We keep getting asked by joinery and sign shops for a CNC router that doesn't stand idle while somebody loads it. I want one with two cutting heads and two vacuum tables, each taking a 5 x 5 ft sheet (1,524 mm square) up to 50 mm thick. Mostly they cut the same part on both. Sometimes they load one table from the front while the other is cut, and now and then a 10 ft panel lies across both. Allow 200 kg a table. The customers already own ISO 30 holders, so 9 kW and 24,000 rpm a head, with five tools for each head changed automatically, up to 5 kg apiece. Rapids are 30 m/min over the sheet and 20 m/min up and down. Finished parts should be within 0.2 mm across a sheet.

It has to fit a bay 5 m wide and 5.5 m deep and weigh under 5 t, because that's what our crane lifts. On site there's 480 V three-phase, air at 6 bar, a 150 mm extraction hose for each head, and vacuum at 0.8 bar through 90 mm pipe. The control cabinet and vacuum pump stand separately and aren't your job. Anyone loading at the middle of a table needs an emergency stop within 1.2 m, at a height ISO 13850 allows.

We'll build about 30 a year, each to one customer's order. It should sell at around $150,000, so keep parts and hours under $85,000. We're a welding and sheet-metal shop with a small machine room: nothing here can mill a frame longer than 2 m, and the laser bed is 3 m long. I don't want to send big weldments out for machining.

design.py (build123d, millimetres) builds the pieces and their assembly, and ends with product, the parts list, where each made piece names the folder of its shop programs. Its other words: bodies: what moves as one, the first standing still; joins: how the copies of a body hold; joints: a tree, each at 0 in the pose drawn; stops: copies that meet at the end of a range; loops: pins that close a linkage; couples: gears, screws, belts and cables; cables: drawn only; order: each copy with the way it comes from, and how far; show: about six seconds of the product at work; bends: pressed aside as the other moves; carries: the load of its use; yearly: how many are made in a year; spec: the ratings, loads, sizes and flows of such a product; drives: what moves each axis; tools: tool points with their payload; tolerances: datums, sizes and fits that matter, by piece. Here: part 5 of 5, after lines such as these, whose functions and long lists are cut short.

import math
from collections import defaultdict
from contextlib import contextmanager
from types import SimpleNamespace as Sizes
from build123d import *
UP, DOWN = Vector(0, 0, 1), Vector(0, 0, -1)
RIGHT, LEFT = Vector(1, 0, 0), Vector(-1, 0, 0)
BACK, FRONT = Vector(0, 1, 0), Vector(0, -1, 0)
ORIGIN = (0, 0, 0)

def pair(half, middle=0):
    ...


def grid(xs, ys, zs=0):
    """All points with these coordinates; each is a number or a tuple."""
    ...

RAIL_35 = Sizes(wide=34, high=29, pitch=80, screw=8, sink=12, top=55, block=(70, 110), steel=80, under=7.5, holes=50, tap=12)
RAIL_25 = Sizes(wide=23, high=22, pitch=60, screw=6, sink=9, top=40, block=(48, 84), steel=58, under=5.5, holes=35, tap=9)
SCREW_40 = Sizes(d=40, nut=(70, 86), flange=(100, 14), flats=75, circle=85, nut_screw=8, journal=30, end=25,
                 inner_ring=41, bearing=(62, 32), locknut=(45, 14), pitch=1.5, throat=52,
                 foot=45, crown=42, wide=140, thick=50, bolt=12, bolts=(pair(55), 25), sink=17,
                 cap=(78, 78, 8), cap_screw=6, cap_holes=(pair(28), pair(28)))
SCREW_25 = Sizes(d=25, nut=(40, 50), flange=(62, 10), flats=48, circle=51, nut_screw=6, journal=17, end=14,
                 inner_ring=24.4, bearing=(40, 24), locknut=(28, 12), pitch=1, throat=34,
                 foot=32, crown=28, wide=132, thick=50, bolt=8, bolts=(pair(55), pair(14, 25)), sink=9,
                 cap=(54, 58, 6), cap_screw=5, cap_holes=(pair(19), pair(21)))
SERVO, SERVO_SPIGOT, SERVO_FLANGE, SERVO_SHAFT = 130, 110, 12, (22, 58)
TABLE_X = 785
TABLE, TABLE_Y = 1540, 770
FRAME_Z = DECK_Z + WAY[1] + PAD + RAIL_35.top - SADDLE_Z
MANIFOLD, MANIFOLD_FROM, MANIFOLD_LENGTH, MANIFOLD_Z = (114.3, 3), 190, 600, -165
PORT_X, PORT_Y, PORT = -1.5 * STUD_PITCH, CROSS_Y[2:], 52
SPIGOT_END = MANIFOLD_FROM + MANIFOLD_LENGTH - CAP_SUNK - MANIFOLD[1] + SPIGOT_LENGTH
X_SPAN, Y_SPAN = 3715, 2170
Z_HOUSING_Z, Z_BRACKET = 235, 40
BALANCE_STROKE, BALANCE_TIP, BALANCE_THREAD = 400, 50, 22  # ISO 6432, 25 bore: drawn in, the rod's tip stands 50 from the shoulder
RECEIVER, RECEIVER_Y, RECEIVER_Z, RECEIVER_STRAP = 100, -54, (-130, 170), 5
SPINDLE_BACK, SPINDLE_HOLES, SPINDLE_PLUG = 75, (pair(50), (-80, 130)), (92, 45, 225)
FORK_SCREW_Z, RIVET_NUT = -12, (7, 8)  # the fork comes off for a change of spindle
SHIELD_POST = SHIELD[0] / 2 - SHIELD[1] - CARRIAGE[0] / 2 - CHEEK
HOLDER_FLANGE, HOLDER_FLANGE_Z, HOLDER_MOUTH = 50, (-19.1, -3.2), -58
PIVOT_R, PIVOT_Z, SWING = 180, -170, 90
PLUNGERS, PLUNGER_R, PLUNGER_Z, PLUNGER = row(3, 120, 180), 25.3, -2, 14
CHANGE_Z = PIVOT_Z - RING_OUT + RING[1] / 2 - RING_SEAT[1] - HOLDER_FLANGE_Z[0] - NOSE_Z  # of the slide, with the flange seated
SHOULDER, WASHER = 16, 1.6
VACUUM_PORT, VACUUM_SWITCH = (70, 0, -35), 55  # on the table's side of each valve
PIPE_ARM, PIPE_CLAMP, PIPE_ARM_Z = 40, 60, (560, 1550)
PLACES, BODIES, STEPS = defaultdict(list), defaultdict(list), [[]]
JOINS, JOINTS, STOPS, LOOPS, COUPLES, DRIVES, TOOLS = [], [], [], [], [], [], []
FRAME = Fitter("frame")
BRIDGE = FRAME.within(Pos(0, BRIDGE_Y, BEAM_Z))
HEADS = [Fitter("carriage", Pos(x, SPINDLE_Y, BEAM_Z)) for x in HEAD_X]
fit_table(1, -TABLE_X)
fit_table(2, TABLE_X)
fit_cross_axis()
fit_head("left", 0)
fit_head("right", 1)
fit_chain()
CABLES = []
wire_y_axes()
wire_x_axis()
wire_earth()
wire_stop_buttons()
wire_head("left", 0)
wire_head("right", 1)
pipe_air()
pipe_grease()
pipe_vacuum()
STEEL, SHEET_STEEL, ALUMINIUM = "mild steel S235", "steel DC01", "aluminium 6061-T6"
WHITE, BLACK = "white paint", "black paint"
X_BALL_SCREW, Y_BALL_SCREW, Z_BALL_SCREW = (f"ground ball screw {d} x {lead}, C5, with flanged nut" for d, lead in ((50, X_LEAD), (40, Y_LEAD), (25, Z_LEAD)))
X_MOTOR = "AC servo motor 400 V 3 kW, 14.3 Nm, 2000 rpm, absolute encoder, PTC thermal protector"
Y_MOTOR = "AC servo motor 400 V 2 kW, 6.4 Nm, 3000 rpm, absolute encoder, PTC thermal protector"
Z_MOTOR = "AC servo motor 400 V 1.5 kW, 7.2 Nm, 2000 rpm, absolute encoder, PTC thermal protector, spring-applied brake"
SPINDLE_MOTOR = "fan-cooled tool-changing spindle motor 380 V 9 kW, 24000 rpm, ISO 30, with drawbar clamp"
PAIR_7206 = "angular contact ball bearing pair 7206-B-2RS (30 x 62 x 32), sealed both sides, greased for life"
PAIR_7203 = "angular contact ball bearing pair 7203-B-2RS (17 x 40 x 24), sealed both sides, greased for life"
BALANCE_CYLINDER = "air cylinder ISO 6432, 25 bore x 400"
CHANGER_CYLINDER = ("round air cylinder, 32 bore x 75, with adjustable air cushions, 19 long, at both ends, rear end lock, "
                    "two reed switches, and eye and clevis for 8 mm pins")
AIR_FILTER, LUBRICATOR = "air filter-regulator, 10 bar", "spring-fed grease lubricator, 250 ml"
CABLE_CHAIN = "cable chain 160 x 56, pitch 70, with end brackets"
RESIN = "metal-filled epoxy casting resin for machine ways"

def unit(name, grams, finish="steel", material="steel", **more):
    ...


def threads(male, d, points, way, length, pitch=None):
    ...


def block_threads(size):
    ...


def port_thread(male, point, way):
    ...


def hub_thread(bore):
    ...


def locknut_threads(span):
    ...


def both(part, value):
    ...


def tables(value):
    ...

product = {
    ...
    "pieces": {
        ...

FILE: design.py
        "Housing bed": unit(RESIN, 65, "grey plastic", "epoxy resin"),
        "Bridge chock": unit(RESIN, 620, "grey plastic", "epoxy resin"),
        "Y rail": unit("profile rail size 35 x 2400", 15150),
        "X rail": unit("profile rail size 35 x 3970", 25060),
        "Z rail": unit("profile rail size 25 x 660", 2120),
        "Guide block 35": unit("linear ball guide block size 35, sealed, medium preload", 1450, threads=block_threads(RAIL_35)),
        "Guide block 25": unit("linear ball guide block size 25, sealed, medium preload", 510, threads=block_threads(RAIL_25)),
        "Y ball screw": unit(Y_BALL_SCREW, 20500, threads=locknut_threads(Y_SPAN)),
        "Y ball nut": unit(Y_BALL_SCREW, 2100),
        "X ball screw": unit(X_BALL_SCREW, 54000, threads=locknut_threads(X_SPAN)),
        "X ball nut": unit(X_BALL_SCREW, 2600),
        "Z ball screw": unit(Z_BALL_SCREW, 1750, threads=threads(True, 17, [(0, 0, Z_HOUSING_Z + SCREW_25.thick - 2)], UP, 16, 1)),
        "Z ball nut": unit(Z_BALL_SCREW, 430),
        "Bearing 7206 outer": unit(PAIR_7206, 270),
        "Bearing 7206 inner": unit(PAIR_7206, 130),
        "Bearing 7203 outer": unit(PAIR_7203, 90),
        "Bearing 7203 inner": unit(PAIR_7203, 40),
        "Bearing 6203 outer": {"bought": "BEARING 6203"},
        "Bearing 6203 inner": {"bought": "BEARING 6203"},
        "Locknut M30": unit("precision bearing locknut M30 x 1.5", 90, threads=threads(False, 30, [ORIGIN], UP, 14, 1.5)),
        "Locknut M17": unit("precision bearing locknut M17 x 1", 35, threads=threads(False, 17, [ORIGIN], UP, 12, 1)),
        "Shaft seal": unit("radial shaft seal 40 x 52 x 7", 12, "black rubber", "rubber NBR"),
        "Y servo": unit(Y_MOTOR, 5800, BLACK),
        "Y servo rotor": unit(Y_MOTOR, 2000),
        "X servo": unit(X_MOTOR, 9500, BLACK),
        "X servo rotor": unit(X_MOTOR, 3200),
        "Z servo": unit(Z_MOTOR, 7200, BLACK),
        "Z servo rotor": unit(Z_MOTOR, 2000),
        "Screw pulley": unit("timing pulley HTD 44-8M-20, finish-bored with keyway", 1700, threads=hub_thread(SCREW_40.end)),
        "X screw pulley": unit("timing pulley HTD 56-8M-20, finish-bored with keyway", 2900, threads=hub_thread(SCREW_40.end)),
        "Motor pulley": unit("timing pulley HTD 22-8M-20, finish-bored with keyway", 480, threads=hub_thread(SERVO_SHAFT[0])),
        "Timing belt": unit("polyurethane timing belt HTD 608-8M-20 with carbon cords, 1900 N working pull", 60, "black rubber", "TPU"),
        "X timing belt": unit("polyurethane timing belt HTD 664-8M-20 with carbon cords, 1900 N working pull", 65, "black rubber", "TPU"),
        "Coupling": unit("bellows coupling with clamp hubs, 14 and 22 bore, 30 Nm", 260, "aluminium", ALUMINIUM),
        "Buffer": unit("urethane buffer 50 x 50, 90 Shore A, with M10 stud", 145, "black rubber", "TPU", threads=threads(True, 10, [ORIGIN], DOWN, 10)),
        "Z buffer": unit("urethane buffer 25 x 30, 90 Shore A, with M6 stud", 25, "black rubber", "TPU", threads=threads(True, 6, [ORIGIN], DOWN, 10)),
        "Proximity switch": unit("inductive proximity switch 24 V PNP, 8 mm on all metals, turnable head, M8 plug", 30, "black plastic", "PBT-GF30"),
        "Table gasket": unit("foam rubber gasket cord 6.35 x 7.9", 90, "grey rubber", "foam"),
        "Port seal": {"bought": "ORING 50x5"},
        "Ball plunger": unit("sprung ball plunger M6 x 15 with locking patch, 11 to 18 N", 2, threads=threads(True, 6, [ORIGIN], UP, PLUNGER)),
        "Spindle": unit(SPINDLE_MOTOR, 21000, "dark grey paint",
                        threads=threads(False, 8, grid(SPINDLE_HOLES[0], SPINDLE_BACK, SPINDLE_HOLES[1]), FRONT, 18)),
        "Spindle shaft": unit(SPINDLE_MOTOR, 7000),
        "Tool holder": unit("tool holder ISO 30 ER25 with pull stud", 520, threads=threads(True, 32, [(0, 0, HOLDER_MOUTH)], UP, 14, 1.5)),
        "Collet": unit("spring collet ER25, clamp range 12 to 11", 70),
        "Collet nut": unit("collet nut ER25", 110, "blackened steel", threads=threads(False, 32, [(0, 0, -7)], UP, 15, 1.5)),
        "Screw key": unit("parallel key DIN 6885 A 8 x 7 x 32", 13),
        "Motor key": unit("parallel key DIN 6885 A 6 x 6 x 32", 9),
        "Set screw": {"bought": "ISO4026 M6x10"},
        "Router bit": unit("carbide-tipped router bit 12 x 75, two flutes", 60),
        "Balance barrel": unit(BALANCE_CYLINDER, 480, "stainless steel", threads=threads(True, 22, [ORIGIN], DOWN, 22, 1.5)),
        "Balance rod": unit(BALANCE_CYLINDER, 320, "chrome", threads=threads(True, 10, [ORIGIN], DOWN, BALANCE_THREAD, 1.25)),
        "Air receiver": unit("air receiver 2 l, 16 bar, with 8 bar safety valve and drain", 1500, BLACK,
                             threads=port_thread(False, (0, RECEIVER_Y, RECEIVER_Z[1]), DOWN)),
        "Balance regulator": unit("relieving precision air regulator G 1/4 with inlet check valve, set to 5 bar", 220, BLACK, ALUMINIUM,
                                  threads=port_thread(True, ORIGIN, DOWN)),
        "Changer barrel": unit(CHANGER_CYLINDER, 340, "stainless steel"),
        "Changer rod": unit(CHANGER_CYLINDER, 200, "chrome"),
        "Reed switch": unit(CHANGER_CYLINDER, 8, "black plastic", "PA6"),
        "Junction box": unit("sensor junction box, ten ways, IP67", 110, "#c9cbc8 plastic", "PBT-GF30"),
        "Arm stop": unit("eccentric stop sleeve 12 x 17 for M6, with hexagon", 11),
        "Clevis pin": unit("grooved clevis pin 8 x 29", 13),
        "E clip": {"bought": "DIN6799 6"},
        "Shoulder screw": unit("shoulder screw ISO 7379 8 x 16, M6", 14, threads=threads(True, 6, [(0, 0, -SHOULDER)], DOWN, 11)),
        "Arm bush": unit("wrapped PTFE-lined bush 8 x 10 x 12, ISO 3547", 2.6, "bronze", "phosphor bronze"),
        "Pivot washer": {"bought": "ISO7089 M8"},
        "Wave washer": {"bought": "DIN137 M8"},
        "Bonded seal": unit("bonded sealing washer 6.7 x 10 x 1", 0.3),
        "Brush": unit("flexible strip brush, 120 trim, cut to length", 190, "black plastic", "PA6", flexible=True),
        "Shroud insert": {"bought": "INSERT M5x6"},
        "Rivet nut": unit("blind rivet nut M5 with a thin head", 1.3, threads=threads(False, 5, [UP * 0.5], DOWN, RIVET_NUT[1] + 0.5)),
        "Release valve": unit("3/2 solenoid valve 24 V 2 W, normally closed", 110, BLACK, ALUMINIUM),
        "Hose cuff": unit("soft end cuff of a 3 inch suction hose", 105, "#d9d6dc plastic", "TPU"),
        "Hose clip": unit("worm-drive hose clip 80 to 100", 40, "stainless steel"),
        "Guard post": unit("hexagon spacer M6 x 55, male and female", 65,
                           threads=threads(True, 6, [ORIGIN], DOWN, 10) + threads(False, 6, [(0, 0, SHIELD_POST)], DOWN, 14)),
        "Changer valves": unit("manifold with five 5/2 solenoid valves 24 V 1 W", 450, "dark grey paint", ALUMINIUM),
        "Valve island": unit("valve island 24 V 4 W: shut-off, soft-start dump valve, 3/2 valve, filter-regulator, pressure switch",
                             2200, "black plastic", ALUMINIUM),
        "Filter regulator": unit(AIR_FILTER, 330, BLACK, ALUMINIUM,
                                 threads=threads(True, 30, [ORIGIN], UP, 16, 1.5) + threads(False, 42, [(0, 0, -30)], UP, 10, 1.5)),
        "Filter bowl": unit(AIR_FILTER, 70, "#d8cf2a plastic", "PC", threads=threads(True, 42, [ORIGIN], UP, 7, 1.5)),
        "Panel nut": unit("panel nut M30 x 1.5", 20, BLACK, threads=threads(False, 30, [ORIGIN], UP, 7, 1.5)),
        "Lubricator": unit(LUBRICATOR, 450, BLACK, ALUMINIUM,
                           threads=threads(True, 10, [ORIGIN], DOWN, 22, 1.25) + threads(False, 66, [(0, 0, 100)], DOWN, 10, 2)),
        "Lubricator dome": unit(LUBRICATOR, 80, "clear", "PC", threads=threads(True, 66, [ORIGIN], DOWN, 10, 2)),
        "Conduit hanger": unit("conduit holder for 50 mm conduit", 45, "black plastic", "PA6"),
        "Cable gland": unit("cable gland M12 x 1.5 for 3 to 6.5 mm", 4, "black plastic", "PA6",
                            threads=threads(True, 12, [ORIGIN], DOWN, 8, 1.5)),
        "Gland plug": unit("blanking plug M12 x 1.5", 2, "black plastic", "PA6", threads=threads(True, 12, [ORIGIN], DOWN, 8, 1.5)),
        "Heavy socket": unit("modular power inlet socket size 16B, 500 V 40 A, coded", 220, "grey paint", "aluminium A380"),
        "Lane grommet": unit("sleeve grommet for a 45 hole", 5, "black rubber", "rubber EPDM"),
        "Drive grommet": unit("sleeve grommet for a 50 hole", 6, "black rubber", "rubber EPDM"),
        "Lead grommet": unit("sleeve grommet for a 9 hole", 0.7, "black rubber", "rubber EPDM"),
        "Hand hole plug": unit("blanking grommet for a 4 1/4 inch hole", 40, "black rubber", "rubber EPDM"),
        "Beam plug": unit("blanking grommet for a 25 hole", 3.5, "black rubber", "rubber EPDM"),
        "Earth stud": unit("earth stud M8 with two nuts and toothed washers", 28, "brass", "brass C360",
                           threads=threads(True, 8, [ORIGIN], DOWN, 16)),
        "Guard washer": unit("large washer 6.4 x 18 x 1.6", 2.8),
        "Chain run": unit(CABLE_CHAIN, 8000, "black plastic", "PA6-GF30"),
        "Chain loop": unit(CABLE_CHAIN, 1300, "black plastic", "PA6-GF30"),
        "Pipe sweep": unit("PVC long bend 90 mm with cement sockets", 900, "white plastic", "PVC"),
        "Pipe elbow": unit("PVC elbow 90 mm with cement sockets", 550, "white plastic", "PVC"),
        "Pipe clamp": unit("two-screw pipe clamp 90 mm with M10 stud", 220, "zinc steel",
                           threads=threads(True, 10, [(0, -PIPE_CLAMP, 0)], FRONT, 15)),
        "Vacuum valve": unit("vented PVC ball valve 90 mm with gauge port and two-wire spring-return actuator 24 V 15 W", 5200, "grey plastic", "PVC",
                             threads=port_thread(False, VACUUM_PORT, LEFT)),
        "Vacuum switch": unit("vacuum switch G 1/4, 24 V PNP, set to 0.4 bar below air", 90, threads=port_thread(True, ORIGIN, DOWN)),
        "Stop button": unit("emergency stop button in its box, latching, two opening contacts, IP65", 190, "#c0281e plastic", "PC"),
        "Levelling foot": unit("levelling foot M24 with 120 swivel pad", 1100, "zinc steel", threads=threads(True, 24, [(0, 0, 14)], UP, 52)),
        "Board post": {"bought": "STANDOFF M3x12"},
        "Dowel": {"bought": "ISO2338 8x24"},
        "Dowel 10x40": {"bought": "ISO2338 10x40"},
        "Pull dowel": unit("dowel pin with pulling thread ISO 8733 6 x 20", 3.5),
        "Pull dowel 8x40": unit("dowel pin with pulling thread ISO 8733 8 x 40", 14),
        "Bridge washer": unit("thick washer DIN 6340 17 x 45 x 6", 64, "blackened steel"),
        "Nut M24": {"bought": "ISO4035 M24"},
        "Nut M10": {"bought": "ISO10511 M10x1.25"},
        **{name: {"bought": name.replace("Screw", "ISO4762")} for name in PLACES if name.startswith("Screw M")},
        **{name: {"bought": name.replace("Button screw", "ISO7380")} for name in PLACES if name.startswith("Button screw")},
        **{name: {"bought": name.replace("Bolt", "ISO4017")} for name in PLACES if name.startswith("Bolt")},
    },
    "bodies": dict(BODIES),
    # Bearing rings, bushes, grommets, gaskets and hose cuffs are drawn as fitted; their interference is in their own sizes
    # Screws in steel and aluminium are set with medium thread-locker, which is no join here
    "joins": JOINS,
    # These plates are squared and screwed tight first. Their dowel holes are then drilled and reamed through both to the press size,
    # and the outer plate is opened to the slip size in the same setting.
    "tolerances": {"together": [["X plate", "Carriage web"], ["Carriage", "Carriage web"], ["Cheek", "Carriage"], ["Cheek", "Changer rack"]]},
    # Slides range from buffer to buffer. A changer cylinder's hinge has no range, though it only rocks 4 degrees
    "joints": JOINTS,
    "stops": STOPS,
    "loops": LOOPS,
    "couples": COUPLES,
    # The bristles part round whichever arm is swung in, and fold on the work; only the middle arms are listed
    "bends": [["Brush-1", "Changer arm-3"], ["Brush-2", "Changer arm-8"]],
    "drives": DRIVES,
    "tools": TOOLS,  # a 5 kg tool asks 10.3 Nm of a changer arm
    # Supply, all from the free-standing cabinet (480 V three-phase, 63 A), through the four sockets of the column box:
    #   Sockets 1 and 2, left and right head: spindle, 380 V 20 A from its inverter, with fan, thermistor and clamp sensors (14 mm);
    #     Z servo, 400 V 14 A peak from its drive, with the 24 V 0.8 A brake on the drive's brake output (12 mm); Z encoder (8 mm);
    #     24 V 2 A and signals to the head's board (6 mm). The board feeds two Z limit switches, the changer's five valves, the valve
    #     that releases the tool, and the changer's junction box, which gives two inputs: the five "parked" reed switches in series,
    #     and the five "swung in" ones in parallel. Z goes down only on one of the two, and below the change height only on "parked";
    #     the spindle and the next arm start only on "parked"; the drawbar opens only on "swung in". The left board also has the
    #     dump valve for all air, and the pressure switch, which holds the cycle below 5.5 bar.
    #   Socket 3: X servo, 400 V 26 A peak (12 mm), X encoder (8 mm); the stop buttons' loop (6 mm); air at 6 bar (10 mm); 24 V 2 A and
    #     signals to the column's board, which feeds six limit switches, two reference switches, both vacuum valves (powered open, vented
    #     by their springs) and both vacuum switches, which stop feed and spindles if a table loses its hold (4 mm each).
    #   Socket 4: both Y servos, 400 V 18 A peak each (12 mm), and their encoders (8 mm).
    #   Each drive and inverter has its own breaker in the cabinet, and trips on its motor's PTC (a servo's is read through the encoder cable).
    #   Each motor cable has its earth core and screen, and each socket an earth wire to the stud on the frame.
    #   A stop button on the cabinet, one behind each end of the beam and one at each table's loading front lie in series on both
    #     channels (6 mm, four cores, 24 V), so that each of them opens the cabinet's safety relay. The stop is of category 1:
    #     drives and inverters brake to rest (a table in 16 mm), then are cut off; the Z brakes set and the air is dumped. The vacuum
    #     stays on, the receivers keep the counterbalance, the drawbars' springs keep the tools, and the end locks keep the arms parked.
    #   Covers are earthed through their screws. X and Y motor cables have 300 of spare length, to draw the motors.
    #   Ties and clips along the cables are not drawn
    "cables": CABLES,
    "order": STEPS[0],  # each weldment is stress-relieved and painted before anything is fitted to it
    "show": [
        {"move": {**both("tool 3 arm", SWING), "carriage": 300, "table 1": 200}, "seconds": 1},
        {"move": {**both("slide", CHANGE_Z), "table 2": 200}, "seconds": 0.7},
        {"move": both("slide", 0), "seconds": 0.5},
        {"move": both("tool 3 arm", 0), "seconds": 0.5},
        {"move": {**both("slide", -280), **both("spindle", 1080)}, "seconds": 0.9},
        {"move": {"carriage": 1350, **both("spindle", 3600)}, "seconds": 2.1, "steady": True},
        {"move": {**tables(1200), **both("spindle", 6120)}, "seconds": 2, "steady": True},
        {"move": {"carriage": 300, **tables(200), **both("spindle", 8640)}, "seconds": 2.1, "steady": True},
        {"move": {**both("slide", 0), **both("spindle", 9360)}, "seconds": 0.9},
        {"move": {"carriage": 0, **tables(0)}, "seconds": 0.8},
    ],
    "carries": [{"on": [f"Grid top-{k}"], "newtons": 2000} for k in (1, 2)],
    "spec": {
        "grams": 4500000,
        "volts": 480,
        "flows": [{"of": "air", "bar": 0.8, "bore": 40, "in": (x + PORT_X, TABLE_Y + PORT_Y[1], FRAME_Z + 12),
                   "out": (x + PORT_X, TABLE_Y + SPIGOT_END - 10, FRAME_Z + MANIFOLD_Z)} for x in pair(TABLE_X)],
    },
}
